**Pocket talk-back robot, posed by hand**

**Who it is for**
- Children from six, and adults who want something for the desk.
- Talk to it and it repeats your words in a raised voice while its eyes flash. Between times it is set in lively poses.

**What it must do**
- Eleven joints: neck, shoulders, elbows, wrists, hips and knees. Nothing moves under power.
- Every pose stays when the hands let go, also after 5,000 bends of a joint.
- Hips swing at least 70° forward, so that it can sit. Knees bend 55° each way, elbows 80°. Head and wrists turn all the way round.
- It stands on both feet, and on one foot in a leaning pose.
- Its arms hold up a 10 g pen laid in the hands.
- One control wakes it, starts the talk and sends it to sleep. It also reacts to a touch on the head.
- Speech is clear across a table.

**Size and feel**
- Upright with hanging arms: at most 135 mm high, 80 mm wide and 60 mm deep.
- 110 to 170 g with cells. It should feel solid, not like a hollow figure.

**Safety and supply**
- EN 71-1: 0.34 N m on every joint, and a 90 N pull on each hand.
- 4.5 V from replaceable cells that any supermarket sells.
- Cells can be reached only with a tool, and no fastener comes loose when they are changed (EN IEC 62115).
- Indoor use, 0 to 40 °C, damp hands.

**Volume and cost**
- 200,000 a year, for several years.
- A low-priced gift. Tooling may be generous; pieces and assembly minutes may not.

**Who makes it**
- We are a toy maker with a toolroom, presses, plastic and rubber moulding, blow moulding, metal casting, spraying, printing, sewing and hand assembly. Suppliers cover electronics, springs, turned parts, fasteners and packaging.

---

## What a pose asks of a joint

I plan for 135 g, which weighs 1.3 N. The worst case for a knee is the toy held out level by one boot: 1.3 N × at most 50 mm = 0.07 N m. An arm with a pen asks far less: 0.13 N × 41 mm from shoulder to fingertips = 0.005 N m.

The abuse loads are larger: 0.34 N m at any joint and 90 N on a hand. Joints may slip under the torque, but at the end of travel the limbs must carry it.

## Everything electric goes in the head

The eyes need lamps, and the head must turn without limit. With cells or board in the chest, wires would cross the neck and twist. The chest is also full: the shoulder sockets leave about 19 mm between them, too little for a 30 mm board.

Three AAA cells also give 4.5 V, but weigh about 35 g at the top of the toy. Three LR44 weigh 6 g and stack 16.2 mm long. I take the LR44s; whether their shorter life will do has still to be asked of the buyer.

- The cells lie across the back of the head, behind a door with two screws. A nylon washer grips each screw and keeps it in the door.
- The board, 30 × 27 × 1 mm, stands upright behind the eyes and carries both lamps and the switch.
- A 20 mm speaker sits in the right ear and a 6 mm microphone in the left. One ear cap has seats for both, so one mould serves both sides.
- A copper foil behind the forehead senses touch.

At a 70 mA peak the cells' own 15 ohm leave 4.5 − 0.07 × 15 = 3.45 V, or 2.9 V when part-used; the chips work down to 2.5 V. The speaker gets 0.05² × 32 / 2 = 40 mW.

## Holding eleven poses without adjustment

A plain squeeze fit of 0.04 mm is lost in the scatter of castings and mouldings, and wears away. Friction set by screw torque varies with each worker. So every screw is driven home against a hard stop, and each joint gets its own rubber spring, squeezed by 24%.

| Joint | Rubber, mm | Slips at, N m (estimate) | Weight asks, N m |
|---|---|---|---|
| Knee | ring 6 × 1.5 | 0.11 | 0.07 |
| Hip | pad 5 × 1.5 | 0.09 | 0.05 |
| Neck | ring 3 × 1.5 | 0.05 | 0.01 |
| Shoulder | ring 8.5 × 1 | 0.06 | 0.005 |
| Elbow | ring 3.5 × 1 | 0.03 | 0.003 |
| Wrist | ring 2 × 1 | 0.015 | 0.001 |

The knee as an example: its ring should press with about 31 N. Rubber at 3.75 mm radius gives 31 × 0.7 × 3.75 = 81 N mm, and the hard cheek opposite adds about 30. If 0.1 mm wears off, 0.26 of the 0.36 mm squeeze remains; if the force falls in proportion, the knee still holds about 0.08 N m, a thin margin over 0.07. Another 12% lost to set in the rubber would use it up, so set and tolerances must be worked out before release, and the squeeze raised if need be.

## Limbs trapped, not snapped in

A ball that a worker can snap in by hand can be pulled out by hand. I split torso, head, boots and forearms instead, and close the halves round each joint.

- **Neck:** an 8 mm ball on a 4.6 mm stem. The post's foot is clamped by the two chest screws.
- **Shoulder:** a 9.2 mm ball between two pegged half liners.
- **Hip:** a 7 mm ball between a front and a rear liner. The rear one floats on its pads. The pod is open below and arched in front, for 80° forward.
- **Knee and elbow:** a disc or flat eye on a pivot that bottoms in the opposite half.
- **Wrist:** a headed peg. Its ledge bears on 8.9 mm², so 90 N gives 10 MPa.

At 0.34 N m the bending stresses (32M/πd³ for round stems) are:

- thigh stem, 3.55 mm at its thin end: 77 MPa
- upper arm's flat shank, 3.4 × 3.2 mm: 6 × 340 / (3.4 × 3.2²) = 59 MPa
- neck post, 4.6 mm: 36 MPa
- wrist peg, 4 mm: 54 MPa

The first two and the last call for glass-filled nylon, which breaks at about 110 MPa when damp. Acetal, which yields at about 65 MPa, is enough for the third. Notches aren't in these sums: the thigh's stem and the upper arm's shank end in sharp corners, and the wrist peg in a 0.2 mm radius. All three need larger radii and a fresh sum.

## Weight, and standing on one foot

Without its castings the toy weighs about 45 g. The castings bring some 90 g; in ABS they would bring 90 × 1.05 / 6.7 = 14 g, and the toy would miss its 110 g. So torso and boots are zinc. Weight in the boots also offsets the head.

Each sole is 29 × 19 mm. Hips stand 10.3 mm from the middle and the sole's flat reaches 9.1 mm inward, so an upright toy on one foot is 1.2 mm short of balance. It has to lean over that foot, and the hip's 45° outward swing allows this.

## Materials and processes

At 200,000 a year, tools pay for themselves.

| Pieces | Material | Process |
|---|---|---|
| Torso halves, boot halves | Zinc, painted | Die casting |
| Head shells, ear caps, button, door, forearms | ABS | Injection moulding |
| Eye rims | ABS, painted silver | Injection moulding |
| Eye lenses | Tinted PC | Injection moulding |
| Thighs, upper arms, hands | PA6-GF30 | Injection moulding |
| Neck post, hip and shoulder liners | Acetal | Injection moulding |
| Cell contacts | Brass, nickelled | Stamping |
| Cell spring | Spring steel, nickelled | Coiling |
| Board | FR4 | Etched and populated |

Rings, pads, screws, cells, speaker, microphone, lamps, switch and plugs are bought.

The tools shape the pieces:

- Castings have 1.5 mm walls and cored screw holes, so nothing is drilled.
- Head walls are 1.6 mm.
- The gates of thigh, hand, eye rim and door are hidden, and a flat, hole or notch gives their mark room.
- Thigh, upper arm, ear cap and shoulder liner each serve both sides.
- Head, torso and boot halves are each located by one round fit and one slot that points at it. Any further spigot stands 0.25 mm clear, so scatter between bosses can't jam them.

## Wires, assembly and service

Seven thin leads run to four keyed plugs. None crosses a joint, and only the foil's crosses between the head shells.

1. Peg two liners round each shoulder ball and its ring. Close each forearm round its rings, hand and upper arm, and each boot round its ring and thigh.
2. Peg the hip liners round both legs.
3. Cement lenses and rims into the face and stick in the foil. Fit contacts, neck ring, ears, board and plugs in the rear head shell. Add button and neck post, then close the face with four screws.
4. Lay legs, arms and neck post in the front torso. Stick the pads into the rear torso and close it with three screws.
5. Put in the cells and close the door.

There are 17 thread-forming screws. The owner opens only the door; a repairer can undo the other screws, but ears and eyes are cemented.

## Check against the brief

| Target | Verdict |
|---|---|
| 135 × 80 × 60 mm | Met: 121 high, about 70 over the thumbs, 50 deep |
| 110 to 170 g | Met on the estimate of 135 g; to be weighed |
| Eleven joints, free turn of head and wrists | Met; for a full turn of the wrist the arm must be swung clear, or the thumb meets the hip |
| Hip 70°, knee 55°, elbow 80° | Met: 80°, at least 64° each way, 92° |
| Poses stay | To be tested; estimated friction exceeds what the weight asks at every joint |
| 5,000 bends | To be tested |
| Stands on two feet, and on one | To be tested; one foot needs a lean |
| 10 g pen | To be tested; it asks 0.005 N m of an estimated 0.06 at the shoulder, and 0.003 of 0.03 at the elbow. It is laid in the hands; the fingers don't close |
| One control, touch on the head | To be tested: switch and foil are in place, but the voice chip, its program and the amplifier aren't in the model yet and must be drawn up |
| Speech across a table | To be tested at 40 mW |
| 0.34 N m | To be tested: thigh, upper arm, neck post and wrist peg hold by calculation without notches; these and the slot ends must be worked out first |
| 90 N on a hand | To be tested: the wrist ledge holds by calculation, 10 MPa against about 40 for ABS; elbow and shoulder are not proven and have yet to be calculated |
| 4.5 V, common cells | Met: three LR44, 3 × 1.5 V |
| Tool to open, no loose fasteners | Met by layout: the screws' 3.5 mm washers can't pass the door's 2 mm holes; to be tested to the standard |
| 0 to 40 °C, damp hands | To be tested |
| Low price, 200,000 a year | Not costed; assembly minutes and tool life must be worked out too, before tools are ordered |

Weak spots that stay open:

- **Shoulder mouth:** it is about 8.5 mm across on a 9.2 mm ball, so a pull straight outward rests on a lip of 0.34 mm a side. Its strength at 90 N must be calculated, and the mouth narrowed if it falls short.
- **Wrist peg:** a sideways 0.34 N m on the hand could put 54 MPa in the 4 mm peg, about the limit of hard PVC. So the hands are moulded in the thighs' glass-filled nylon, which costs more than PVC. Before release the wrists must pass tests of their grip and of 0.34 N m.
- **Cells:** 120 mAh is little for a talking toy. The running time must be worked out from the finished circuit.
- **Cost:** painted castings and 17 screws are the first places to look for savings.

design.py (build123d, millimetres) builds the pieces and their assembly, and ends with product, the parts list, where each made piece names the folder of its shop programs. Its other words: bodies: what moves as one, the first standing still; joins: how the copies of a body hold; joints: a tree, each at 0 in the pose drawn; holds_by: the pair that keeps a setting, or hand, or load; flexible: thin and springy; stops: copies that meet at the end of a range; followers: pushed along until they touch; springs: their two ends; cables: drawn only; order: each copy with the way it comes from, and how far; show: about six seconds of the product at work; set: formed after fitting; yearly: how many are made in a year; spec: the ratings, loads, sizes and flows of such a product; drives: what moves each axis; tools: tool points with their payload. Part 1 of 3:

FILE: design.py
"""Talk-back robot, posed by hand: an ABS head with all the electrics, die-cast torso and boots, eleven friction joints.

Each piece is drawn upright: x is the robot's left, y its back, z up. Left limbs are drawn, right ones are mirrored.
"""
import functools
import math
from bisect import bisect
from itertools import accumulate

from build123d import *


# ---------------------------------------------------------------- axes, above the floor when upright
KNEE_Z = 19
THIGH = 12.5
HIP_X, HIP_Z = 10.3, KNEE_Z + THIGH
SHOULDER_X, SHOULDER_Z, SHOULDER_RISE = 16, 54.7, 6  # the socket looks out and 6 degrees up
ARM_OUT, UPPER_ARM, FOREARM = 6.6, 11.5, 8  # shoulder ball to the arm's plane, to the elbow, on to the wrist
NECK_Z, HEAD_Z = 72.8, 94.3
ELBOW_RANGE, KNEE_RANGE = (-7, 92), (-64, 70)  # from straight; each ends where the stem meets the end of its slot

LEFT, RIGHT = 1, -1
FOOT_YAW = -34
NECK_POSE = (-1, -3, 4)  # to the left, chin up, turned left
HIP_POSE = {LEFT: (31, -11, -13), RIGHT: (17, -20, -34)}  # outward, forward, twisted left
KNEE_POSE = {LEFT: -44, RIGHT: -10}
SHOULDER_POSE = {LEFT: (0, 17, -121), RIGHT: (28, 5, 100)}  # about z, about y, about the stem
ELBOW_POSE = {LEFT: 48, RIGHT: 67}
WRIST_POSE = {LEFT: -171, RIGHT: -22}

# ---------------------------------------------------------------- fits and screws
PLAY, FIT, GRIP, LEAD_IN = 0.1, 0.04, 0.04, 0.3  # a side: clearance, a locating fit, a squeeze; and the chamfer that leads a piece in
DRAFT, SHUT_OFF = 1.5, 4  # the second where a mould's steel shuts on steel
GATE_ROOM = 0.6  # over a gate's mark, which stands up to 0.5 proud
SCREW_D, SCREW_PILOT, SCREW_CLEAR, SCREW_WELL, SCREW_L = 2, 1.6, 2.4, 4.3, 8  # thread-forming 2 x 8; clearance ISO 273 medium
SMALL_D, SMALL_PILOT, SMALL_CLEAR, SMALL_WELL, SMALL_L = 1.7, 1.35, 2, 3.5, 6  # thread-forming 1.7 x 6
ZINC_PILOT = 1.85  # cored; zinc takes a shallower thread than ABS
BOSS_D, WELL_D, SPIGOT_D, SPIGOT = 4.4, 6.7, 3.6, 1.2
SPIGOT_ROOM = 0.25  # a side: one round fit locates two halves, a slot toward it clocks them, and other spigots stand clear

# ---------------------------------------------------------------- friction: every screw is driven home, and each joint has its own rubber spring
SQUEEZE = 0.24
NECK_RING, SHOULDER_RING, ELBOW_RING, WRIST_RING, KNEE_RING = (3, 1.5), (8.5, 1), (3.5, 1), (2, 1), (6, 1.5)  # O-rings, bore and cord
CUSHION_D, CUSHION_T = 5, 1.5  # rubber disc behind each hip

# ---------------------------------------------------------------- head, about its middle
HEAD_WALL = 1.6
HEAD_ROWS = [  # x, bottom, top, depth of the face and of the back, lean of the section
    (0, -26.3, 26.3, 25.2, 24.8, 0), (6, -26, 25.8, 24.7, 24.3, 0), (11, -24.9, 24.2, 23.2, 22.9, 0.5),
    (15, -23.1, 21.7, 21, 20.8, 1), (18, -20.7, 18.7, 18.6, 18.4, 2), (19.9, -18.6, 15.1, 16.5, 16.2, 3),
    (21.2, -16.2, 11, 13.8, 13.8, 3.5)]
BACK_FULL = 1.85  # the crown falls away behind
TEMPLE_X, TEMPLE_Z = 11.9, 10.2  # axis of the helmet's bulge above each ear
TEMPLE = [(0, -5), (5, -5), (9.7, -1.2, 2), (9.2, 13.4, 5), (4.5, 16.3, 3), (0, 16.5)]  # radius, y, corner
SMILE = [(0, -19.8), (5, -19.5), (10, -18.6), (14.5, -16.7), (18.6, -13.2)]
SMILE_W, SMILE_DEEP, MOUTH_L, MOUTH_W, MOUTH_DEEP = 0.55, 0.3, 5.2, 0.75, 0.6
EYE = [(4.8, 15), (5.8, 17.2), (8, 17.8), (12.8, 16.4), (16.6, 12.6), (18.2, 6), (17.8, -1), (15.3, -6.2), (10.5, -8.4),
       (6, -8), (4, -5.5), (3.9, 0), (4.3, 8)]
PANE = [(6.6, 13), (7.3, 14.8), (9, 15.4), (12.2, 14.2), (14.9, 11), (16, 5.5), (15.7, -0.3), (13.7, -4.4), (10.3, -6.2),
        (7.2, -6), (5.8, -4.3), (5.7, 0.3), (6.1, 7)]
PUPIL_X, PUPIL_Z, PUPIL_D = 9.7, 2.2, 4.8
PANE_R, RIM_SEAT_R, LENS_SEAT_R, LEDGE_R = 25.2, 24.4, 23.3, 22.1  # spheres about the eyes' centre
EYE_CENTRE = (0, 1.2, 0)
LENS_FLAT_X = 17.6  # the flange is cut back under the rim, for its gate
RIM_PEG, RIM_PEG_D, RIM_PEG_Y = (14.4, 13.9), 1.2, -10.9  # behind the rim, for its gate
EAR_KEY_W = 2
EAR_X, EAR_Z, EAR_LEAN = 20, -3.2, 3.5
EAR_R, EAR_NECK_R, EAR_FLANGE_R, EAR_H = 15, 11.4, 12.6, 7.1
EAR_SLOT_R, EAR_SLOT_W = 6.3, 1.7
EAR_BRIDGE, EAR_SPOKE, EAR_SLOT_FLOOR = 1.6, 1.2, 5
SPEAKER_SEAT, MIC_SEAT, MIC_SLEEVE_D = 1.6, 5.1, 7  # heights in the ear
HEAD_SCREWS = [(-8.5, 20.8), (8.5, 20.8), (-9.9, -17.9), (9.9, -17.9)]  # the first and the last locate the shells
HEAD_SCREW_Y, FACE_BOSS_D = 2.6, 4
CHIN_Z = -25.9  # a flat beside the neck, on which the gate is trimmed
NECK_BALL, NECK_STEM, NECK_SWING = 8, 4.6, 20
BUTTON_D, BUTTON_FLANGE_D, BUTTON_Z, BUTTON_STROKE = 7, 9, 24.2, 0.25
BUTTON_PLAY, BUTTON_OVERRUN = 0.3, 0.45  # above the flange, and beyond the stroke below it: room for a switch that sits high or low
BUTTON_FLANGE_T, BUTTON_STEM, BUTTON_SUNK = 1, 4.2, 0.55  # its top lies below the crown, safe from a knock
FLANGE_Z = BUTTON_Z - BUTTON_PLAY - BUTTON_FLANGE_T
FOIL_W, FOIL_H, FOIL_T, FOIL_R, FOIL_RISE = 6, 6, 0.1, 23.5, 51
BAY_Y = 14.5
CELL_D, CELL_H, CELL_CAP_D = 11.6, 5.4, 8.6  # IEC LR44
CONTACT_T, CONTACT_W, CONTACT_FOOT, CONTACT_TOP, TAG_W, TAG_END = 0.3, 13.2, 13, 17.8, 3.4, 3.4
DIMPLE_D, DIMPLE_H = 1.5, 0.5
TAG_HOLE, TAG_HOLE_Y, TAG_BEND_Y, TAG_BEND_R = 1.5, 5, 7.3, 0.2
TAG_REACH = TAG_BEND_Y + TAG_BEND_R - math.pi / 2 * (TAG_BEND_R + CONTACT_T / 2)  # a place on the flat tag, taken from this, is how far it lies out when bent
SPRING_D, SPRING_WIRE, SPRING_L, SPRING_FREE = 6, 0.4, 3.6, 6.5
BAY_L = 3 * CELL_H + SPRING_L + 2 * CONTACT_T + DIMPLE_H
SIGN_X, SIGN_Z, SIGN_L, SIGN_W = 6.2, 9, 3, 0.8  # plus and minus beside the bay
DOOR_W, DOOR_H, DOOR_SEAT_Y = 24.6, 26.4, 16
DOOR_ROUND = 0.8  # inside corners of the door and of its pocket: half a wall
DOOR_SCREW_Z, DOOR_SCREW_Y, DOOR_SCREW_L, DOOR_THREAD, DOOR_FLOOR = 9.7, 20.4, 10, 4, 1
DOOR_BOSS_Y = DOOR_SCREW_Y - DOOR_SCREW_L + DOOR_THREAD
KEEPER_D, KEEPER_T, KEEPER_WELL = 3.5, 0.5, 3.9  # a nylon washer grips each door screw, and rides 4.4 with it while 4 of thread come out
BOARD_W, BOARD_LOW, BOARD_HIGH, BOARD_T, BOARD_Y, BOARD_CORNER = 30, -9.5, 17.5, 1, -5, 6
BOARD_SCREWS, BOARD_BOSS_D, BOARD_PILOT_Y = [(0, 4.5), (0, -4.5)], 3.6, 2.5
SWITCH_Z, SWITCH_TIP, SWITCH_AXIS = 15.5, 3.85, 4  # right-angle 6 mm tactile switch
SWITCH_PINS = [(-2.25, 0, 1), (2.25, 0, 1), (-3.5, -2.5, 1.3), (3.5, -2.5, 1.3)]  # across, up, hole
LED_STAND, LED_PITCH, LED_HOLE, LEAD_D = 2.3, 2.54, 0.9, 0.8
SOCKETS = {"cells": (-7, -6.5), "speaker": (11, -6.5), "microphone": (-11, 8.5), "touch": (7.5, 13)}  # middle of the pins, seen from behind
SOCKET_PITCH, SOCKET_HOLE, SOCKET_W, SOCKET_SIDES, SOCKET_H, PLUG_TOP = 1.25, 0.5, 4.25, (-2.05, 1.15), 4.2, 5.7  # Molex PicoBlade

# ---------------------------------------------------------------- torso
ZINC_WALL = 1.5
CHEST_ROWS = [  # z, half width, depth and fullness in front, the same behind
    (41.3, 8, 6.2, 2.4, 6.5, 2.6), (43, 11.4, 8.6, 2.4, 8.6, 2.7), (45, 14.3, 10.4, 2.4, 10, 2.8), (47.5, 16.4, 11.7, 2.5, 11, 3),
    (51, 17.1, 12.5, 2.6, 11.8, 3.3), (55, 16.8, 12.1, 2.7, 12.3, 3.6), (59, 16.3, 10.4, 2.7, 12.3, 3.8), (62.8, 15.4, 7.9, 2.6, 11.4, 3.6),
    (64.6, 12.9, 6.8, 2.5, 9.8, 3.2), (65.6, 9.7, 6.2, 2.4, 7.9, 2.8), (66.4, 7.3, 5.8, 2.2, 6.2, 2.3), (66.8, 4, 3.5, 2, 3.5, 2)]
PELVIS_ROWS = [
    (26.6, 3.2, 1.4, 3, 1.4, 3), (27.2, 4.6, 4.2, 3.5, 4.2, 3.5), (28.5, 5.3, 6.3, 4, 6.2, 4), (31, 6.1, 8, 4.5, 7.9, 4.5),
    (35, 7.4, 9.1, 4.5, 8.9, 4.5), (38, 8.7, 9.4, 4.5, 9.1, 4.5), (39.7, 10.1, 8.9, 3.4, 8.8, 3.4), (41.6, 10.8, 8.5, 2.8, 8.5, 2.8),
    (45.5, 11.3, 8.2, 2.6, 8.2, 2.6)]
POD_R, POD_Z, POD_FLOOR, ARCH_R = 7.3, 33.5, 28.3, 3
TORSO_CEILING, TORSO_FLOOR, TORSO_SIDE = 64.3, 29, 14.4  # of the hollow
COLLAR_R, COLLAR_Z = 5.5, 65.7
KEY_D, KEY_FLAT, KEY_LOW, YOKE_T, YOKE_EYE_R = 5.6, 3.8, 60.5, 2.4, 3.3  # the neck post inside the chest
CHEST_PLATE = [(0, 48.2), (6, 48.8), (11, 51), (13.1, 55), (13.3, 59), (12.8, 62.3)]
DASH = [(11.6, 61.5), (10.9, 55.8), (8.6, 53.7)]
RIVETS = [(5.2, 62.8), (5.2, 54.8)]
RIB_W, RIB_LOW, RIB_TOP, RIB_BARS, RIB_PITCH = 6.4, 53.6, 65.3, 5, 1.7
APRON = [(7.2, 38.9, 1), (4.1, 27.4, 0.8)]
SHIELD = [(3.7, 36.8, 1), (2.5, 27.7, 0.6)]
SHIELD_STUD, SHIELD_BARS = (1.8, 35), [(32.4, 2.4), (31, 2.2), (29.7, 2), (28.5, 1.8)]
RELIEFS = {"plate": (0.6, 0.5), "trim": (1.05, 0.25), "rib": (1.7, 0.6), "bars": (2.1, 0.3),
           "apron": (0.35, 0.3), "shield": (0.65, 0.25), "studs": (1.05, 0.25)}  # height, edge
CHEST_SCREWS, PELVIS_SCREW, TORSO_SCREW_Y = [(-6, 53.5), (6, 53.5)], (0, 37.3), 2.6
TORSO_SCREWS = [*((x, z, YOKE_T / 2) for x, z in CHEST_SCREWS), (*PELVIS_SCREW, 0)]  # and how far each boss stands back from the parting
SHOULDER_BALL, SHOULDER_NECK, RING_R, RING_FACE = 9.2, 4, 6, 2
GROOVE_R, GROOVE_FLAT, GROOVE_FROM, GROOVE_TO, LINER_END = 4.9, 4.4, -3.25, -4.85, -6  # of the shoulder liner, along its axis
SHOULDER_PEG, HIP_PEG_Z, LINER_PEG_D, LINER_PEG_L = (3.55, -4.75), 36.25, 1.2, 1.2  # pegs join the liners' halves
HIP_BALL, HIP_STEM, HIP_OUT, HIP_IN, HIP_BACK = 7, 3.8, 45, 10, 30
HIP_WAY_Y = 1.5  # behind the parting, where the stem's drafted way has its full size
LINER_R, LINER_Z, LINER_ARCH_R = 5.3, 32.5, 2.6
SLIT = 0.2  # stays open between the hip liners, so that the cushions press the rear one onto the balls
CUSHION_Y, CUSHION_Z = 4.35, 32.8

# ---------------------------------------------------------------- arm
KNUCKLE = [(4, 2), (5.6, 5.3, 1.5), (8, 5.5, 1.3), (8.6, 4.3), (10.2, 2.9, 1.2), (10.4, 0)]  # x, radius, corner
STUD_X, STUD_TURN = 6.8, 32  # two ringed dimples on the knuckle's rim
EYE_D, EYE_T, ELBOW_PIN, ELBOW_SOCKET, SHANK_W, ELBOW_SCREW_X = 6.4, 3.2, 3.6, 0.6, 3.4, 3.1
FOREARM_SIDE = [(4.1, -FOREARM), (4.7, -1.5), (4.4, 4.6)]  # radius, z from the elbow
PAD_Y, PAD_Z = 4.8, -4.3  # round pads on the forearm
DOWEL, DOWEL_D = (3.2, -3.5), 1.2
PEG_D, PEG_L, PEG_HEAD_D, PEG_HEAD_L = 4, 1.6, 5.6, 1.3
PEG_TOP, PEG_NOSE = PEG_L + PEG_HEAD_L, 0.6
NOSE_RELIEF_D = 2.2  # in the forearm, over the gate's mark on the peg's nose
PALM_R, PALM_Z = 5.8, -5.7
FINGER_D = 3.3
FINGER = [(0, -9), (-0.3, -12.8), (-1.1, -15.7), (-2.6, -18.8)]  # y, z of its knuckles
FINGER_X, FINGER_SPREAD = 2.15, 1
THUMB = [(4, -3.9), (7.4, -3.8), (9.6, -5.6), (10.7, -8.2)]  # out from the palm's middle, z
THUMB_ROOT, THUMB_RISE = 5, 24

# ---------------------------------------------------------------- leg
DISC_D, DISC_T, KNEE_PIN, KNEE_SOCKET = 10.8, 4.4, 4, 0.9
DISC_FLAT = 0.5  # sinks the gate's mark under the disc, clear of the boot
KNEE_SIDE = [(6.75, -0.5), (6.6, 2.7, 1.8), (4.4, 4.9, 1), (3.6, 5.1), (3.5, 5.5), (3, 5.55), (2.9, 6.2, 0.3), (0, 6.2)]  # radius, x
SOLE_TOE, SOLE_HEEL, SOLE_W, SOLE_H, SOLE_EDGE, SOLE_RIM = -16.6, 12.7, 19, 2.2, 0.4, 0.7
FOOT_ROWS = [  # z, toe, heel, half width, fullness at the toe and at the heel
    (1.2, -15.8, 12, 8.7, 2.9, 5), (3.8, -15.5, 11.8, 8.5, 2.9, 5), (5.7, -14.8, 11.5, 8.3, 2.9, 4.8), (6.9, -12.6, 11.2, 8.1, 2.9, 4.5),
    (9.3, -8, 10.3, 7.6, 2.8, 4), (11.8, -4.3, 8.8, 6.5, 2.6, 3.2), (13.4, -2.6, 6.6, 4.8, 2.4, 2.5), (14.4, -1.5, 3, 2, 2, 2)]
INSTEP_TOE, INSTEP_SLOPE, INSTEP_L, INSTEP_W = (-13.9, 6.7), 30, 12.5, 8.6
GRILLE_W, GRILLE_FROM, GRILLE_PITCH, GRILLE_BARS = 3.8, 1.6, 1.05, 8
SIDE_PANEL, SIDE_PANEL_H = [(-11.5, 2), (-9.5, 5.2, 5), (0, 9.6, 8), (5, 10.9, 3), (9, 8.6, 3), (9.8, 2)], 0.4  # y, z, corner
HEEL_DISC_Y, HEEL_DISC_Z, HEEL_DISC_R, HEEL_DISC_X = 4.7, 6.3, 3.3, 9.5
FOOT_SCREW_Y, FOOT_SCREW_Z, FOOT_SCREW_X, KNEE_SCREW_X = -1.5, 4.8, 2.6, 4.2

# ---------------------------------------------------------------- bought speaker and microphone
SPEAKER_OHMS = 32
SPEAKER_D = 20  # outside diameter
SPEAKER_H = 4  # depth over all
SPEAKER_RIM = 1.6  # width of the gasket on the rim
SPEAKER_RIM_H = 0.5  # gasket thickness
SPEAKER_TRAY = 2  # basket depth, rim to floor
SPEAKER_FLOOR = 14.6  # diameter of the basket's floor
SPEAKER_CUP = 10  # magnet cup diameter
SPEAKER_VENT = 1.6  # vents in the floor
ELECTRET_MIC_D = 6  # diameter of the can
ELECTRET_MIC_H = 2.7  # height of the can, without terminals and cloth (0.2)
ELECTRET_MIC_FELT = 4.4  # diameter of the dust cloth
ELECTRET_MIC_PORT = 0.8  # sound hole under the cloth
ELECTRET_MIC_PITCH = 2.2  # between the terminals
ELECTRET_MIC_PAD = 1.3  # solder pad
ELECTRET_MIC_PAD_T = 0.2  # how far the solder stands out behind
ELECTRET_MIC_PIN_D = 0.4  # pin diameter (a capsule without pins: within the solder)
ELECTRET_MIC_PIN_L = 0.2  # how far the pins stand out behind (without pins: the solder's height)

FRONT, BACK = -1, 1
X, Y, Z = Vector(1, 0, 0), Vector(0, 1, 0), Vector(0, 0, 1)


# ================================================================ ways to make a body
def tan(degrees):
    return math.tan(math.radians(degrees))


def polar(radius, degrees):
    return radius * math.cos(math.radians(degrees)), radius * math.sin(math.radians(degrees))


def both(half):
    """A run of points with its mirror image."""
    return [(-p[0], *p[1:]) for p in half[::-1] if p[0]] + list(half)


def along_x(x=0, y=0, z=0, way=1):
    return Plane((x, y, z), x_dir=Y, z_dir=X * way)


def along_y(x=0, y=0, z=0, way=1):
    return Plane((x, y, z), x_dir=X, z_dir=Y * way)


def outline(corners):
    """A polygon; a third number rounds that corner."""
    with BuildSketch() as sketch:
        points = [c[:2] for c in corners]
        clockwise = sum(a[0] * b[1] - a[1] * b[0] for a, b in zip(points, points[1:] + points[:1])) < 0
        Polygon(*(points[::-1] if clockwise else points), align=None)
        for u, v, radius in (c for c in corners if len(c) > 2):
            fillet(sketch.vertices().sort_by_distance((u, v, 0))[0], radius)
    return sketch.sketch


def turned(profile, at=Plane.XY):
    """A profile of (radius, height) revolved about the plane's normal."""
    with BuildPart() as body:
        with BuildSketch(Plane(at.origin, x_dir=at.y_dir, z_dir=at.y_dir.cross(at.z_dir))):
            add(outline(profile))
        revolve(axis=Axis(at.origin, at.z_dir))
    return body.part


def pin(diameter, start, end, at, draft=1.0):
    """A round boss or core pin along the plane's normal, which narrows from start to end."""
    return turned([(0, start), (diameter / 2, start), (diameter / 2 - abs(end - start) * tan(draft), end), (0, end)], at)


def peg(diameter, root, tip, at, draft=1.0):
    """A pin of that diameter at its tip, which is chamfered."""
    r, lead = diameter / 2, math.copysign(LEAD_IN, tip - root)
    return turned([(0, root), (r + abs(tip - root) * tan(draft), root), (r + LEAD_IN * tan(draft), tip - lead), (r - LEAD_IN * 0.7, tip), (0, tip)], at)


def peg_hole(diameter, mouth, floor, at, draft=1.0, lead=LEAD_IN):
    """A hole of that diameter at its floor, with a chamfered mouth."""
    r, way, rise = diameter / 2, math.copysign(1, floor - mouth), tan(draft)
    top = r + abs(floor - mouth) * rise + lead * 0.7
    return turned([(0, mouth - way), (top, mouth - way), (top, mouth), (r + (abs(floor - mouth) - lead) * rise, mouth + way * lead), (r, floor), (0, floor)], at)


def peg_slot(width, depth, at, toward):
    """A slot of that width at its floor, with a chamfered mouth; it is drawn out toward a point."""
    way = at.to_local_coords(Vector(toward))
    turn, wall = math.degrees(math.atan2(way.Y, way.X)), width + 2 * depth * tan(1)
    with BuildPart() as slot:
        for mouth, deep, taper in ((wall, depth, 1), (wall + 2 * LEAD_IN * tan(35), LEAD_IN + 0.1, 35)):
            with BuildSketch(at):
                SlotCenterToCenter(2 * SPIGOT_ROOM, mouth, rotation=turn)
            extrude(amount=deep, taper=taper)
    return slot.part


def gland(ring):
    """The height to which an O-ring is squeezed."""
    return ring[1] * (1 - SQUEEZE)


def on_ball(ring, diameter):
    """How far from a ball's middle an O-ring lies that is squeezed against it."""
    return math.sqrt((diameter + gland(ring)) ** 2 - sum(ring) ** 2) / 2


def prism(sketch, at, depth, draft=0.0):
    with BuildPart() as body:
        with BuildSketch(at):
            add(sketch)
        extrude(amount=depth, taper=draft)
    return body.part


def block(u0, u1, v0, v1, at, depth, draft=DRAFT):
    return prism(outline([(u0, v0), (u1, v0), (u1, v1), (u0, v1)]), at, depth, draft)


def ball(diameter, at=(0, 0, 0), pole=Y):
    return Plane(at, x_dir=Z if pole != Z else Y, z_dir=pole) * Solid.make_sphere(diameter / 2)


def section(axes, past, level, u0, u1, bulge, full0, full1, lean=0):
    """Half a rounded section from u0 to u1 (fullness 2: an ellipse, 5: nearly square), which leans in from a little past the parting."""
    up, across, out = axes
    half, high = (u1 - u0) / 2, bulge + past
    inward = min(tan(2) * high, half / 2)
    fine = []
    for k in range(201):
        c, s = polar(1, 180 * k / 200)
        fullness = full1 if c > 0 else full0
        rise = abs(s) ** (2 / fullness) if 0 < k < 200 else 0
        u = u0 + half + (half - inward * rise) * math.copysign(abs(c) ** (2 / fullness), c)
        fine.append(up * (level + tan(lean) * (u - EAR_Z)) + across * u + out * (high * rise - past))
    run = [0, *accumulate((b - a).length for a, b in zip(fine, fine[1:]))]
    spots = [(bisect(run, s := run[-1] * k / 12) - 1, s) for k in range(1, 12)]
    points = [fine[0], *(fine[i] + (fine[i + 1] - fine[i]) * ((s - run[i]) / (run[i + 1] - run[i])) for i, s in spots), fine[-1]]
    ways = [(out * way * high - (across + up * tan(lean)) * inward).normalized() * (run[-1] / 12) for way in (1, -1)]
    return Wire([Edge.make_spline(points, ways, parameters=list(range(13)), scale=False), Edge.make_line(fine[-1], fine[0])])


def even(rows, count):
    """Rows at even steps, on curves through the given ones that never overshoot them."""
    steps = [math.hypot(b[0] - a[0], max(abs(v - u) for u, v in zip(a[1:4], b[1:4]))) for a, b in zip(rows, rows[1:])]
    rates = [[(v - u) / h for u, v in zip(a, b)] for a, b, h in zip(rows, rows[1:], steps)]
    slopes = [rates[0], *([2 * p * q / (p + q) if p * q > 0 else 0 for p, q in zip(a, b)] for a, b in zip(rates, rates[1:])), rates[-1]]
    out = []
    for i in range(count):
        s, k = i * sum(steps) / (count - 1), 0
        while k < len(steps) - 1 and s > steps[k]:
            s, k = s - steps[k], k + 1
        t, h = s / steps[k], steps[k]
        out.append([(1 + 2 * t) * (1 - t) ** 2 * a + t * (1 - t) ** 2 * h * p + t * t * (3 - 2 * t) * b + t * t * (t - 1) * h * q
                    for a, b, p, q in zip(rows[k], rows[k + 1], slopes[k], slopes[k + 1])])
    return out


def inset(rows, wall):
    """The rows moved in by a wall's thickness."""
    out = []
    for k, row in enumerate(rows):
        a, b = rows[max(k - 1, 0)], rows[min(k + 1, len(rows) - 1)]
        signs = (-1, 1, 1)
        slopes = [sign * (b[i] - a[i]) / (b[0] - a[0]) for i, sign in enumerate(signs, 1)]
        shift = wall * sum(s / math.hypot(1, s) for s in slopes) / 3
        sizes = [row[i] - sign * (wall * math.hypot(1, s) - s * shift) for (i, sign), s in zip(enumerate(signs, 1), slopes)]
        out.append((row[0] + shift, *sizes, *row[4:]))
    return out


def lofted(rows, axes, wall=0.0, count=17):
    """Half of a smooth body through rows of (level, u0, u1, bulge, fullness at each end); with wall, the room inside it."""
    rows = even(inset(rows, wall) if wall else rows, count)
    with BuildPart() as body:
        loft([Face(section(axes, 0.8 if wall else 0.4, *row)) for row in rows])
    return body.part


def beyond(side, axis=Y, gap=0):
    """All that lies past the parting plane, seen from the half on that side, which stands back by the gap."""
    return Pos(axis * (gap - 100) * side) * Solid.make_box(200, 200, 200, Plane((-100, -100, -100)))


def mirrored(piece):
    with BuildPart() as other:
        add(piece)
        mirror(about=Plane.YZ, mode=Mode.REPLACE)
    return other.part


# ================================================================ head
@functools.cache
def head_skin(side, wall=0.0):
    rows = [(x, low, high, *((face, 2, 2) if side == FRONT else (back, 2, BACK_FULL)), math.copysign(lean, x))
            for x, low, high, face, back, lean in both(HEAD_ROWS)]
    return lofted(rows, (X, Z, Y * side), wall, 19)


def temples(wall=0.0):
    profile = [(max(r - wall, 0), y - math.copysign(wall, y) * (1 if r < 8 else 0.4), *(c - wall for c in corner)) for r, y, *corner in TEMPLE]
    return [turned(profile, along_y(way * TEMPLE_X, 0, TEMPLE_Z)) for way in (1, -1)]


def ear_plane(way):
    """Origin on the head's side, normal along the ear's axis."""
    out, down = polar(1, EAR_LEAN)
    return Plane((way * EAR_X, 0, EAR_Z), x_dir=(way * down, 0, out), z_dir=(way * out, 0, -down))


def ear_key(play, past):
    """The lug that keeps an ear from turning."""
    return block(EAR_NECK_R - 0.5, EAR_FLANGE_R - 0.2 + play, -EAR_KEY_W / 2 - play, EAR_KEY_W / 2 + play, Plane.XY.offset(-2.1 - past), 2.4 + 2 * past, 0)


def grown(points, by):
    """A clockwise outline, moved out along its normals."""
    ways = [Vector(a[1] - b[1], b[0] - a[0]).normalized() for a, b in zip(points[-1:] + points[:-1], points[1:] + points[:1])]
    return [(p[0] + by * w.X, p[1] + by * w.Y) for p, w in zip(points, ways)]


def eye_loop(points, depths):
    return Wire([Edge.make_spline([Vector(x, y, z) for (x, z), y in zip(points, depths)], periodic=True, parameters=list(range(len(points) + 1)))])


def eye_prism(points, by, draft=0.8):
    """The left eye's outline drawn through the face; it opens toward the front by its draft."""
    return Solid.make_loft([eye_loop(grown(points, by + way * 12 * tan(draft)), [-19 - way * 12] * len(points)) for way in (1, -1)], ruled=True)


def eye_ball(radius):
    return ball(2 * radius, EYE_CENTRE, Z)


def rim_peg_notch(way):
    """Room for the eye rim's peg: open outward (1) in the lens's flange, inward (-1) in the face's ledge."""
    x, z = RIM_PEG
    with BuildSketch() as notch:
        with Locations(Location((x, z), math.degrees(math.atan2(z, x))) * Pos(way, 0)):
            SlotCenterToCenter(2, RIM_PEG_D + 0.8)
    return prism(notch.sketch, Plane.XZ.offset(5), 13)


def on_face(x, z):
    """How far forward the face lies at that place."""
    return min(point.Y for point, _ in head_skin(FRONT).find_intersection_points(Axis((x, 0, z), Y)))


def smile_band(width, reach):
    with BuildSketch() as band:
        with BuildLine():
            low, high = (Spline(*[(x, z + way * width / 2) for x, z in both(SMILE)]) for way in (-1, 1))
            Line(low @ 0, high @ 0)
            Line(low @ 1, high @ 1)
        make_face()
        Rectangle(2 * reach, 60, mode=Mode.INTERSECT)
    return prism(band.sketch, Plane.XZ.offset(6), 20)


def foil_plane():
    forward, up = polar(1, FOIL_RISE)
    return Plane(Vector(0, -forward, up) * FOIL_R, x_dir=X, z_dir=(0, forward, -up))


def head_openings():
    """For the two ears with their keys, the neck's stem and the button."""
    throat = NECK_STEM / 2 / polar(1, NECK_SWING)[0] + PLAY
    guide, stem, flange = BUTTON_D / 2 + 0.15, BUTTON_STEM / 2 + 0.25, BUTTON_FLANGE_D / 2 + 0.25
    return [*(ear_plane(way) * (pin(2 * EAR_NECK_R, -3, 6, Plane.XY, 0) + ear_key(PLAY, 0.5)) for way in (1, -1)),
            turned([(0, 0), (throat, 0), (throat + 8 * tan(NECK_SWING), -8), (0, -8)], Plane.XY.offset(NECK_Z - HEAD_Z)),
            turned([(0, FLANGE_Z - 2.5), (stem, FLANGE_Z - 2.5), (stem, FLANGE_Z), (flange, FLANGE_Z), (flange, BUTTON_Z),
                    (guide, BUTTON_Z + 0.04), (guide, 30), (0, 30)])]


@functools.cache
def head_half(side):
    """What both shells have: the wall, the ear holes, their side of the neck socket and half of the button's guide."""
    socket = NECK_Z - HEAD_Z
    with BuildPart() as room:
        add([head_skin(side, HEAD_WALL), *temples(HEAD_WALL)])
        for way in (1, -1):  # a flat cheek of even thickness under each ear
            add(turned([(0, -1.2), (30, -2.2), (30, 9), (0, 9)], ear_plane(way)), mode=Mode.SUBTRACT)
        add(turned([(0, BUTTON_Z + 0.25), (12, BUTTON_Z - 0.2), (12, 30), (0, 30)]), mode=Mode.SUBTRACT)
        shelf = FLANGE_Z - BUTTON_STROKE - BUTTON_OVERRUN  # takes a hard push off the switch
        add(block(-7.5, 7.5, shelf - 1.1, shelf, Plane.XZ.offset(side), -side * 16, -0.6), mode=Mode.SUBTRACT)
        if side == FRONT:  # the neck socket is the end of a tube
            add(pin(NECK_BALL + 2.6, 0.1, 25, along_y(0, 0, socket, side), -0.6) - pin(5.8, 0, 26, along_y(0, 0, socket + 0.6, side), 0.7), mode=Mode.SUBTRACT)
        else:  # a slimmer one carries the ring that presses the ball into it
            add(pin(NECK_BALL + 0.5, 2, 25, along_y(0, 0, socket), -0.6) - pin(3.9, 0, 26, along_y(0, 0, socket), 0.7), mode=Mode.SUBTRACT)
    with BuildPart() as half:
        add([head_skin(side), *temples()])
        add([beyond(side), beyond(1, Z, CHIN_Z)], mode=Mode.SUBTRACT)
        add(room.part, mode=Mode.SUBTRACT)
        for way in (1, -1):
            add(turned([(0, 0), (EAR_NECK_R, 0), (EAR_R + PLAY, 0.1), (EAR_R + 1, 4), (0, 4)], ear_plane(way)), mode=Mode.SUBTRACT)
        add(ball(NECK_BALL + 2 * PLAY * (side == BACK), (0, 0, socket)), mode=Mode.SUBTRACT)
        add(head_openings(), mode=Mode.SUBTRACT)
    return half.part


@functools.cache
def make_face_shell():
    within = head_skin(FRONT, HEAD_WALL / 2)
    with BuildPart() as socket:  # the wall is set back round each eye, to seat lens and rim
        add(eye_prism(EYE, 1.2))
        add(eye_ball(LEDGE_R), mode=Mode.SUBTRACT)
        add(within, mode=Mode.INTERSECT)
    with BuildPart() as window:
        add(eye_prism(EYE, 2 * PLAY))
        add(eye_ball(LENS_SEAT_R), mode=Mode.SUBTRACT)
        add(eye_prism(PANE, 0.2))
    with BuildPart() as bosses:
        for x, z in HEAD_SCREWS:
            add(pin(FACE_BOSS_D, 0, 20, along_y(x, 0, z, FRONT), -0.7))
        add(block(-FOIL_W / 2 - 1, FOIL_W / 2 + 1, -FOIL_H / 2 - 0.5, FOIL_H / 2 + 0.5, foil_plane().reverse(), 2, -45))
        add(within, mode=Mode.INTERSECT)
    with BuildPart() as face:
        add(head_half(FRONT))
        add([socket.part, mirrored(socket.part)])
        add(bosses.part)
        for way in (1, -1):  # room for the ears' flanges
            add(turned([(0, -3.4), (EAR_FLANGE_R + 0.25, -3.1), (EAR_FLANGE_R + 0.25, -1.66), (EAR_NECK_R, -1.64), (EAR_NECK_R, 0), (0, 0)],
                       ear_plane(way)), mode=Mode.SUBTRACT)
        add([window.part, mirrored(window.part)], mode=Mode.SUBTRACT)
        add(smile_band(SMILE_W, 20) - head_skin(FRONT, SMILE_DEEP), mode=Mode.SUBTRACT)
        add(smile_band(MOUTH_W, MOUTH_L / 2) - head_skin(FRONT, MOUTH_DEEP), mode=Mode.SUBTRACT)
        for x, z in HEAD_SCREWS:  # spigots locate the rear shell, and the bosses are cored down to the wall
            add(peg(SPIGOT_D, -0.5, SPIGOT, along_y(x, 0, z)))
            pilot = pin(SCREW_PILOT + 0.1, -2, 20, along_y(x, 0, z, FRONT), 0.55)
            add([pilot & head_skin(FRONT, HEAD_WALL), pilot - beyond(BACK, gap=-1)], mode=Mode.SUBTRACT)
        notch = rim_peg_notch(-1)
        add([notch, mirrored(notch)], mode=Mode.SUBTRACT)
    return face.part


@functools.cache
def make_eye_rim_left():
    """A bevelled ring: flush with the face outside, sunk to the lens inside."""
    def on_sphere(points, radius):
        return eye_loop(points, [EYE_CENTRE[1] - math.sqrt(radius ** 2 - x * x - z * z) for x, z in points])

    edges = [eye_loop(EYE, [on_face(x, z) + 0.05 for x, z in EYE]), on_sphere(PANE, PANE_R + 0.3),
             on_sphere(grown(PANE, 0.04), RIM_SEAT_R + 0.04), on_sphere(grown(EYE, -0.08), RIM_SEAT_R + 0.04)]
    with BuildPart() as rim:
        add(Solid(Shell([Face.make_surface_from_curves(a.edge(), b.edge()) for a, b in zip(edges, edges[1:] + edges[:1])])).fix())
        add(pin(RIM_PEG_D, -16, RIM_PEG_Y, along_y(RIM_PEG[0], 0, RIM_PEG[1]), 0.5) & eye_ball(RIM_SEAT_R + 0.3))
    return rim.part


def make_eye_rim_right():
    return mirrored(make_eye_rim_left())


@functools.cache
def make_lens_left():
    pupil = along_y(PUPIL_X, 0, PUPIL_Z, FRONT)
    with BuildPart() as lens:
        add(eye_prism(EYE, 0) & eye_ball(RIM_SEAT_R))  # flange under the rim
        add(eye_prism(PANE, -0.15, -0.8) & eye_ball(PANE_R))
        with BuildPart() as ring:  # the pupil
            add(turned([(PUPIL_D / 2 - 0.7, 15), (PUPIL_D / 2, 15), (PUPIL_D / 2, 30), (PUPIL_D / 2 - 0.7, 30)], pupil) & eye_ball(PANE_R + 0.35))
            fillet(ring.faces().filter_by(GeomType.SPHERE).edges(), 0.25)
        add(eye_ball(LENS_SEAT_R), mode=Mode.SUBTRACT)
        add([beyond(-1, X, -LENS_FLAT_X), rim_peg_notch(1)], mode=Mode.SUBTRACT)
    return lens.part


def make_lens_right():
    return mirrored(make_lens_left())


def door_pocket(by, seat, draft, corner=0):
    """The door's outline, grown by so much, from a seat outward; corner rounds the seat's edge."""
    with BuildPart() as pocket:
        with BuildSketch(along_y(y=seat)):
            RectangleRounded(DOOR_W + 2 * by, DOOR_H + 2 * by, 7.5 + by)
        extrude(amount=12, taper=draft)
        if corner:
            fillet(pocket.faces().sort_by(Axis.Y)[0].edges(), corner)
    return pocket.part


def door_notch(wall=0.0):
    """In the pocket's side: it lets the gate's mark on the door's skirt pass."""
    with BuildSketch() as notch:
        with Locations((DOOR_W / 2 + GATE_ROOM - 1.5, 0)):
            RectangleRounded(3 + 2 * wall, 4 + 2 * wall, DOOR_ROUND + wall)
    return prism(notch.sketch, along_y(y=DOOR_SEAT_Y + 0.3 - wall), 12, -1)


def bay_ends(wall):
    half = BAY_L / 2 + wall
    return block(-half, half, -20, 20, along_y(y=BAY_Y - CELL_D / 2 - 0.45 - wall), 25, -0.6)


def trough(wall):
    """The cells' bay, for three LR44: half round, open to the back, with a groove for each edge of the two contacts."""
    radius, edge = CELL_D / 2 + 0.25 + wall, CONTACT_W / 2 + PLAY + wall
    profile = outline([(BAY_Y - radius, -radius, radius - 0.2), (30, -radius - 0.3), (30, radius + 0.3), (BAY_Y - radius, radius, radius - 0.2)])
    with BuildPart() as bay:
        add(prism(profile, along_x(-15), 30))
        for way in (1, -1):
            add(block(way * (BAY_L / 2 - CONTACT_T - 0.05 - wall), way * 15, -edge, edge, along_y(y=CONTACT_FOOT - wall), 6, -0.6))
        add(bay_ends(wall), mode=Mode.INTERSECT)
    return bay.part


def board_boss_core(x, z, wall=0.0):
    """Hollows a board boss from the bay, behind its pilot."""
    return pin(1.7 + 2 * wall, BAY_Y, BOARD_PILOT_Y + 1.2 - wall, along_y(x, 0, z), 0.6)


@functools.cache
def make_rear_shell():
    socket, pilot_end = along_y(0, 0, NECK_Z - HEAD_Z), DOOR_BOSS_Y - DOOR_THREAD - 0.7
    with BuildPart() as inner:  # screw wells, cell bay and door seat
        for x, z in HEAD_SCREWS:
            add(pin(WELL_D, 0, 20, along_y(x, 0, z), -0.7))
        add([trough(1.3), door_pocket(1.4, DOOR_SEAT_Y - 1.3, -1, DOOR_ROUND + 1.3), door_notch(1.3)])
        for way in (1, -1):
            add(pin(BOSS_D - 0.2, pilot_end - 1, DOOR_SEAT_Y, along_y(0, 0, way * DOOR_SCREW_Z), -1))
            add(pin(KEEPER_WELL + 2.2, DOOR_BOSS_Y - 1.2, DOOR_SEAT_Y, along_y(0, 0, way * DOOR_SCREW_Z), -1))
        add(head_skin(BACK, HEAD_WALL / 2), mode=Mode.INTERSECT)
    with BuildPart() as rear:
        add(head_half(BACK))
        add(inner.part)
        for x, z in BOARD_SCREWS:  # the board stands on the bay, clear of the rim
            add(pin(BOARD_BOSS_D, BOARD_Y + BOARD_T, BAY_Y - 2.5, along_y(x, 0, z), -0.6))
            add(peg_hole(SMALL_PILOT - 0.05, BOARD_Y + BOARD_T, BOARD_PILOT_Y, along_y(x, 0, z), 0.5), mode=Mode.SUBTRACT)
            add(board_boss_core(x, z), mode=Mode.SUBTRACT)
        add([door_pocket(PLAY, DOOR_SEAT_Y, -0.8, DOOR_ROUND), door_notch()], mode=Mode.SUBTRACT)
        add(trough(0), mode=Mode.SUBTRACT)
        for way in (1, -1):
            add(block(way * (BAY_L / 2 - 1.1), way * (BAY_L / 2 - 0.02), -TAG_W / 2 - PLAY, TAG_W / 2 + PLAY, along_y(y=5), 5, 0), mode=Mode.SUBTRACT)  # for a contact's tag
            add(pin(KEEPER_WELL, DOOR_SEAT_Y + 1, DOOR_BOSS_Y, along_y(0, 0, way * DOOR_SCREW_Z)), mode=Mode.SUBTRACT)
            add(peg_hole(SMALL_PILOT - 0.05, DOOR_BOSS_Y, pilot_end, along_y(0, 0, way * DOOR_SCREW_Z), 0.6), mode=Mode.SUBTRACT)
        with BuildSketch(along_y(y=DOOR_SEAT_Y)):  # the signs for the cells' poles
            with Locations((LEFT * SIGN_X, -SIGN_Z), (RIGHT * SIGN_X, -SIGN_Z)):
                Rectangle(SIGN_L, SIGN_W)
            with Locations((LEFT * SIGN_X, -SIGN_Z)):
                Rectangle(SIGN_W, SIGN_L)
        extrude(amount=0.3)
        add(screw_wells([along_y(x, 0, z) for x, z in HEAD_SCREWS], HEAD_SCREW_Y), mode=Mode.SUBTRACT)
        add(pin(NECK_RING[0] + 2 * NECK_RING[1] - 0.1, 0, 6, socket, 0) & ball(NECK_BALL + 2 * gland(NECK_RING), socket.origin), mode=Mode.SUBTRACT)
    return rear.part


def make_battery_door():
    ceiling = DOOR_SCREW_Y - DOOR_FLOOR
    with BuildPart() as hollow:
        add(door_pocket(-1.3, DOOR_SEAT_Y - 1, 1) & head_skin(BACK, HEAD_WALL - 0.1))
        fillet(hollow.faces().sort_by(Axis.Y)[-1].edges(), DOOR_ROUND)
        add(block(-15, 15, -0.5, 0.5, along_y(y=BAY_Y + CELL_D / 2 + 0.15), 6, -1), mode=Mode.SUBTRACT)  # a rib keeps the cells down
        for way in (1, -1):
            add(pin(KEEPER_WELL + 2, DOOR_SEAT_Y - 2, 26, along_y(0, 0, way * DOOR_SCREW_Z), -1), mode=Mode.SUBTRACT)
    with BuildPart() as door:
        add(door_pocket(0, DOOR_SEAT_Y, 0.6, DOOR_ROUND - PLAY) & head_skin(BACK))
        add(hollow.part, mode=Mode.SUBTRACT)
        for way in (1, -1):
            add(turned([(0, 15), (KEEPER_WELL / 2 + 0.05, 15), (KEEPER_WELL / 2 - 0.03, ceiling), (SMALL_CLEAR / 2, ceiling),
                        (SMALL_CLEAR / 2, DOOR_SCREW_Y), (SMALL_WELL / 2, DOOR_SCREW_Y), (SMALL_WELL / 2 + 0.1, 26), (0, 26)],
                       along_y(0, 0, way * DOOR_SCREW_Z)), mode=Mode.SUBTRACT)
    return door.part


def screw_well(at, seat, room=FIT, toward=None):
    """The well for a screw's head, its clearance hole, and the recess on whose floor the other half's spigot bears: round, or a slot toward a point."""
    width = SPIGOT_D + 2 * room
    recess = peg_hole(width, 0, SPIGOT, at) if toward is None else peg_slot(width, SPIGOT, at, toward)
    return recess + turned(
        [(0, 0), (SCREW_CLEAR / 2, 0), (SCREW_CLEAR / 2, seat), (SCREW_WELL / 2, seat), (SCREW_WELL / 2 + 20 * tan(1), seat + 20), (0, seat + 20)], at)


def screw_wells(planes, seat):
    """The first recess locates the other half, the last is a slot that clocks it, and those between leave their spigots clear."""
    first, *between, last = planes
    return [screw_well(first, seat), *(screw_well(at, seat, SPIGOT_ROOM) for at in between), screw_well(last, seat, toward=first.origin)]


def ear_slots():
    with BuildPart() as slots:
        with BuildSketch(Plane.XY.offset(EAR_SLOT_FLOOR)):
            Circle(EAR_SLOT_R + EAR_SLOT_W / 2)
            Circle(EAR_SLOT_R - EAR_SLOT_W / 2, mode=Mode.SUBTRACT)
            Rectangle(20, EAR_BRIDGE, mode=Mode.SUBTRACT)
            Circle(0.75)
        extrude(amount=4)
    return slots.part


@functools.cache
def make_ear_cap():
    seat, sleeve = SPEAKER_SEAT, MIC_SLEEVE_D / 2
    with BuildPart() as ear:
        add(turned([
            (0, EAR_H - 0.7), (2, EAR_H - 0.7), (2.2, EAR_H), (3.4, EAR_H), (3.6, EAR_H - 0.3), (4, EAR_H - 0.3), (4.2, EAR_H),
            (7.9, EAR_H - 0.1, 0.4), (11.7, 4.2), (12.5, 4.1, 0.3), (EAR_R, 0.7, 0.3), (EAR_R, 0.15),
            (EAR_NECK_R - FIT, 0.05), (EAR_NECK_R - FIT, -1.8), (EAR_FLANGE_R, -1.87), (EAR_FLANGE_R, -2.9),  # flange
            (10.2, -2.9), (10.1, seat), (8.7, seat), (8.6, 4.3), (7.2, EAR_H - 1.5), (sleeve + 1, EAR_H - 1.5),  # seat for a 20 mm speaker
            (sleeve + 0.95, 2.5), (sleeve + 0.25, 2.5), (sleeve + 0.03, 2.9), (sleeve, MIC_SEAT), (0, MIC_SEAT)]))  # pocket for a sleeved 6 mm microphone
        add(ear_key(0, 0))
        spoke = block(sleeve + 0.6, 8.9, -EAR_SPOKE / 2, EAR_SPOKE / 2, Plane.XY.offset(EAR_H - 1.3), -3.1, 1)
        with PolarLocations(0, 4):  # four deep spokes carry the middle, clear of the speaker's cone
            add(spoke)
        add(ear_slots(), mode=Mode.SUBTRACT)
        notch = prism(outline([(8.5, 6.35), (11.4, 4.3), (11.9, 4.3), (8.6, 8)]), Plane.XZ.offset(-0.9), 1.8)
        with PolarLocations(0, 4):
            add(notch, mode=Mode.SUBTRACT)
    return ear.part


def make_button():
    with BuildPart() as button:
        top, r, flange, tip = HEAD_ROWS[0][2] - BUTTON_SUNK, BUTTON_D / 2, BUTTON_FLANGE_D / 2, SWITCH_Z + SWITCH_TIP
        add(turned([(0, top - 0.15), (r - 0.05, top, 0.4), (r, FLANGE_Z + BUTTON_FLANGE_T), (flange, FLANGE_Z + BUTTON_FLANGE_T), (flange, FLANGE_Z),
                    (BUTTON_STEM / 2, FLANGE_Z), (BUTTON_STEM / 2 - 0.1, tip), (1, tip), (0.9, top - 1.6), (0, top - 1.6)]))
    return button.part

# ================================================================ torso
@functools.cache
def torso_skin(part, side, wall=0.0):
    rows = {"chest": CHEST_ROWS, "pelvis": PELVIS_ROWS}[part]
    rows = [(z, -half, half, *((front, n, n) if side == FRONT else (back, m, m))) for z, half, front, n, back, m in rows]
    return lofted(rows[1:-1] if wall and part == "chest" else rows[1:] if wall else rows, (Z, X, Y * side), wall, 21)


def shoulder_plane(way):
    """Origin in the ball's middle, normal out along the socket's axis."""
    out, up = polar(1, SHOULDER_RISE)
    return Plane((way * SHOULDER_X, 0, SHOULDER_Z), x_dir=(-way * up, 0, out), z_dir=(way * out, 0, up))


def relief(sketch, part, height, edge):
    """What stands on the torso's front by that height, inside the sketch, with its edges rounded."""
    with BuildPart() as raised:
        add(prism(sketch, Plane.XZ.offset(3), 12))
        add(Pos(0, -height, 0) * torso_skin(part, FRONT), mode=Mode.INTERSECT)
        fillet(raised.faces().filter_by(GeomType.BSPLINE).edges(), edge)
    return raised.part


def hip_opening(side, arch):
    """The way of the left thigh's stem: open below and outward, arched in front, sloping behind."""
    stem = HIP_STEM / 2 + 0.15
    out, inward = stem / polar(1, HIP_OUT)[0], max(stem / polar(1, HIP_IN)[0], arch if side == FRONT else 0)
    with BuildSketch() as fan:
        with Locations((HIP_X, HIP_Z)):
            add(outline([(-stem - 0.05, -0.2), (out + 0.2 * tan(HIP_OUT), -0.2), (out + 7 * tan(HIP_OUT), -7), (-inward - 0.4, -7)]))
            if side == FRONT:
                with Locations((0, -0.3)):
                    Circle(arch)
        if side == BACK:  # the core shuts on the cavity along these walls
            offset(amount=(1 + HIP_WAY_Y) * tan(SHUT_OFF), kind=Kind.INTERSECTION)
    with BuildPart() as opening:
        add(prism(fan.sketch, Plane.XZ.offset(side), -side * 14, -1 if side == FRONT else SHUT_OFF))
        if side == BACK:
            back = stem / polar(1, HIP_BACK)[0]
            add(prism(outline([(-2, HIP_Z), (back, HIP_Z), (back + 8 * tan(HIP_BACK), HIP_Z - 8), (-2, HIP_Z - 8)]), along_x(), 25), mode=Mode.INTERSECT)
    return opening.part


def neck_key(play):
    with BuildPart() as key:
        add(pin(KEY_D + 2 * play, KEY_LOW, COLLAR_Z + 0.5, Plane.XY, 0))
        add(block(-5, 5, -KEY_FLAT / 2 - play, KEY_FLAT / 2 + play, Plane.XY.offset(60), 10, 0), mode=Mode.INTERSECT)
    return key.part


def hip_bridge(side, play):
    return block(-HIP_X + 4, HIP_X - 4, HIP_Z - 1 - play, HIP_Z + 2 + play, Plane.XZ.offset(side * play), -side * (1.6 + 2 * play))


def collar_seat():
    return turned([(0, COLLAR_Z - 0.2), (1, COLLAR_Z - 0.2), (COLLAR_R + PLAY, COLLAR_Z + 0.05), (COLLAR_R + PLAY, 70), (0, 70)])


def shoulder_seat(way):
    """Squeezes the liner; the rib that enters its groove has two flats, which keep it from turning."""
    near, far, r = GROOVE_FROM - FIT, GROOVE_TO + FIT, GROOVE_R + FIT
    with BuildPart() as seat:
        add(turned([(0, far - 0.6), (r + LEAD_IN, far - 0.6), (r + LEAD_IN, far), (r, far + LEAD_IN), (r, near - LEAD_IN), (r + LEAD_IN, near), (0, near)]))
        add(block(-9, 9, -GROOVE_FLAT, GROOVE_FLAT, Plane.XY, -9, 0), mode=Mode.INTERSECT)
        add(turned([(0, near - 0.05), (RING_R - GRIP / 2, near + 0.05), (RING_R - GRIP / 2, 4), (0, 4)]))
    return shoulder_plane(way) * seat.part


def torso_seats(side):
    """For the shoulder liners, the hip liners and the neck post; pockets take the feather edge off the hip seats. The rear hip liner floats."""
    top = LINER_Z + LINER_R
    gate = block(HIP_X - 1.5, HIP_X + 1.5, top - 1.5, top + GATE_ROOM, Plane.XZ.offset(side * 0.5), -side * 2.3, 3)  # over the hip liner's gate
    return [*(shoulder_seat(way) for way in (1, -1)), *(ball(2 * (LINER_R + PLAY * (side == BACK)), (way * HIP_X, 0, LINER_Z)) for way in (1, -1)),
            collar_seat() + neck_key(-GRIP), *(block(way * 4, way * 7.2, LINER_Z + 1, LINER_Z + 4.3, Plane.XZ.offset(-3), 6, 0) for way in (1, -1)), gate]


def cushion_seat(way):
    r, floor = CUSHION_D / 2 + 0.5, CUSHION_Y + CUSHION_T * (1 - SQUEEZE)
    return turned([(0, 3), (r + 0.1, 3), (r, floor, 0.5), (0, floor)], along_y(way * HIP_X, 0, CUSHION_Z))


@functools.cache
def torso_half(side):
    """What both castings have: the wall, the hip pods, and the seats of neck post and liners."""
    with BuildPart() as pod:
        add(ball(2 * POD_R, (HIP_X, 0, POD_Z)))
        add(turned([(0, POD_FLOOR - 0.2), (12, POD_FLOOR + 0.2), (12, 20), (0, 20)], Plane((HIP_X, 0, 0))), mode=Mode.SUBTRACT)
    with BuildPart() as room:
        add([torso_skin("chest", side, ZINC_WALL), torso_skin("pelvis", side, ZINC_WALL)])
        add(block(-TORSO_SIDE, TORSO_SIDE, TORSO_FLOOR, TORSO_CEILING, Plane.XZ.offset(side * 0.5), -side * 15, 2), mode=Mode.INTERSECT)
        for way in (1, -1):  # the rib in the shoulder liner's groove
            rib = turned([(0, GROOVE_FROM - 0.15), (15, GROOVE_FROM + 0.15), (15, GROOVE_TO - 0.15), (0, GROOVE_TO + 0.15)], shoulder_plane(way))
            add(rib & block(-20, 20, SHOULDER_Z - 7, 70, Plane.XZ.offset(side * 2), -side * 20, -2), mode=Mode.SUBTRACT)
    with BuildPart() as half:
        add([torso_skin("chest", side), torso_skin("pelvis", side)])
        add([pod.part, mirrored(pod.part)])
        for way in (1, -1):
            add(turned([(0, -3), (8, -3), (7.3, 0.95, 0.6), (0, 1.2)], shoulder_plane(way)))
        add(beyond(side), mode=Mode.SUBTRACT)
        add(room.part, mode=Mode.SUBTRACT)
        add(torso_seats(side), mode=Mode.SUBTRACT)
        add(hip_bridge(side, PLAY), mode=Mode.SUBTRACT)
        opening = hip_opening(side, ARCH_R)
        add([opening, mirrored(opening)], mode=Mode.SUBTRACT)
    return half.part


def torso_bosses(side, diameter):
    with BuildPart() as bosses:
        for x, z, start in TORSO_SCREWS:
            add(pin(diameter, start, 14, along_y(x, 0, z, side), -1.5) & torso_skin("chest" if z > 45 else "pelvis", side, ZINC_WALL / 2))
    return bosses.part


@functools.cache
def make_torso_front():
    with BuildSketch() as plate:
        with BuildLine():
            edge = Spline(*both(CHEST_PLATE))
            Polyline(edge @ 1, (8, RIB_TOP - 1), (-8, RIB_TOP - 1), edge @ 0)
        make_face()
    with BuildSketch() as trim:  # rivet rings and the two beads
        with Locations(*both(RIVETS)):
            Circle(1.25)
            Circle(0.6, mode=Mode.SUBTRACT)
        for way in (1, -1):
            with BuildLine():
                path = FilletPolyline(*[(way * x, z) for x, z in DASH], radius=2.5)
            SlotArc(Wire(path.edges()), 0.9)
    rib = outline(both([(RIB_W / 2, RIB_TOP), (RIB_W / 2 - 0.1, RIB_LOW, 3)]))
    with BuildSketch() as bars:
        add(outline(both([(RIB_W / 2 - 0.9, RIB_TOP - 0.4), (RIB_W / 2 - 1, RIB_LOW + 2.8, 2)])))
        with Locations(*[(0, RIB_TOP - 0.2 - RIB_PITCH * k) for k in range(1, RIB_BARS)]):
            Rectangle(RIB_W, 0.45, mode=Mode.SUBTRACT)
    with BuildSketch() as studs:
        with Locations(*both([SHIELD_STUD])):
            Circle(1.3)
            Circle(0.45, mode=Mode.SUBTRACT)
        for z, half in SHIELD_BARS:
            with Locations((0, z)):
                Rectangle(2 * half, 0.85)
    with BuildPart() as front:
        add(torso_half(FRONT))
        for sketch, part, name in ((plate.sketch, "chest", "plate"), (trim.sketch, "chest", "trim"), (rib, "chest", "rib"), (bars.sketch, "chest", "bars"),
                                   (outline(both(APRON)), "pelvis", "apron"), (outline(both(SHIELD)), "pelvis", "shield"),
                                   (studs.sketch, "pelvis", "studs")):
            add(relief(sketch, part, *RELIEFS[name]) - Pos(0, 0.6, 0) * torso_skin(part, FRONT) - pin(2 * COLLAR_R + 0.6, COLLAR_Z - 0.6, 70, Plane.XY, 0))
        add(torso_bosses(FRONT, BOSS_D))
        for x, z, back in TORSO_SCREWS:  # spigots locate the neck post's eyes and the rear casting
            add(peg(SPIGOT_D, -back - 0.5, back + SPIGOT, along_y(x, 0, z)))
            add(pin(ZINC_PILOT, -back - SPIGOT, SCREW_L - TORSO_SCREW_Y - back + 1, along_y(x, 0, z, FRONT), 0.6), mode=Mode.SUBTRACT)
    return front.part


@functools.cache
def make_torso_rear():
    with BuildPart() as rear:
        add(torso_half(BACK))
        add(torso_bosses(BACK, WELL_D))
        add(screw_wells([along_y(x, back, z) for x, z, back in TORSO_SCREWS], TORSO_SCREW_Y), mode=Mode.SUBTRACT)
        add([cushion_seat(way) for way in (1, -1)], mode=Mode.SUBTRACT)
    return rear.part


def neck_core():
    return turned([(0, NECK_Z - 1.6), (1.8, NECK_Z - 1.6, 1.2), (2.4, NECK_Z + 15), (0, NECK_Z + 15)])


def yoke_eye(x, z):
    """Tight on a chest spigot, with the same taper."""
    face = YOKE_T / 2 + GRIP
    return peg_hole(SPIGOT_D + 2 * SPIGOT * tan(1) - GRIP, -face, face + 0.01, along_y(x, 0, z))


def make_neck_post():
    """The chest screws clamp its yoke between their bosses, and the castings squeeze its key."""
    r, (x, z) = NECK_STEM / 2, CHEST_SCREWS[1]
    with BuildPart() as post:
        add(turned([(0, COLLAR_Z - 0.15), (COLLAR_R - 0.05, COLLAR_Z + 0.12), (COLLAR_R - 0.05, COLLAR_Z + 1, 0.3),
                    (r, COLLAR_Z + 1.3, 1.3), (r, NECK_Z), (0, NECK_Z)]))
        add(ball(NECK_BALL, (0, 0, NECK_Z)))
        add(neck_key(0))
        with BuildSketch(Plane.XZ):
            add(outline(both([(2, TORSO_CEILING - 0.5), (x + YOKE_EYE_R, z + 1.6, 3), (x + YOKE_EYE_R, z - YOKE_EYE_R, 3)])))
        extrude(amount=YOKE_T / 2 + GRIP, both=True)
        add([yoke_eye(*screw) for screw in CHEST_SCREWS], mode=Mode.SUBTRACT)
        add(neck_core(), mode=Mode.SUBTRACT)
    return post.part


def make_shoulder_liner():
    """Half of a shoulder's socket, about the ball's middle, with its axis along z. Two are pegged together round the ball, which the ring presses into their mouth."""
    ring, (x, z) = -on_ball(SHOULDER_RING, SHOULDER_BALL), SHOULDER_PEG
    with BuildPart() as groove:  # for the torso's rib
        add(turned([(0, GROOVE_FROM - 0.05), (RING_R - LEAD_IN, GROOVE_FROM + 0.05), (RING_R + 0.1, GROOVE_FROM + 0.45), (RING_R + 0.1, GROOVE_TO - 0.45),
                    (RING_R - LEAD_IN, GROOVE_TO - 0.05), (0, GROOVE_TO + 0.05)]))
        add(pin(2 * GROOVE_R, 0, LINER_END, Plane.XY, 0) & block(-9, 9, -GROOVE_FLAT, GROOVE_FLAT, Plane.XY, -9, 0), mode=Mode.SUBTRACT)
    with BuildPart() as liner:
        add(turned([(2, LINER_END - 0.1), (RING_R, LINER_END, LEAD_IN), (RING_R, RING_FACE - 0.1, 0.5), (4.7, RING_FACE), (2, RING_FACE - 1.4)]))
        add(groove.part, mode=Mode.SUBTRACT)
        add(ball(SHOULDER_BALL + PLAY, (0, 0, -PLAY)), mode=Mode.SUBTRACT)
        add(ball(SHOULDER_BALL + 2 * gland(SHOULDER_RING)) & pin(2 * RING_R, ring + 0.55, ring - 0.7, Plane.XY, 0), mode=Mode.SUBTRACT)
        add(beyond(BACK), mode=Mode.SUBTRACT)
        add(peg(LINER_PEG_D + GRIP, 0.3, -LINER_PEG_L, along_y(x, 0, z), 0))
        add(pin(LINER_PEG_D, -1, LINER_PEG_L + 0.2, along_y(-x, 0, z), 0), mode=Mode.SUBTRACT)
    return liner.part
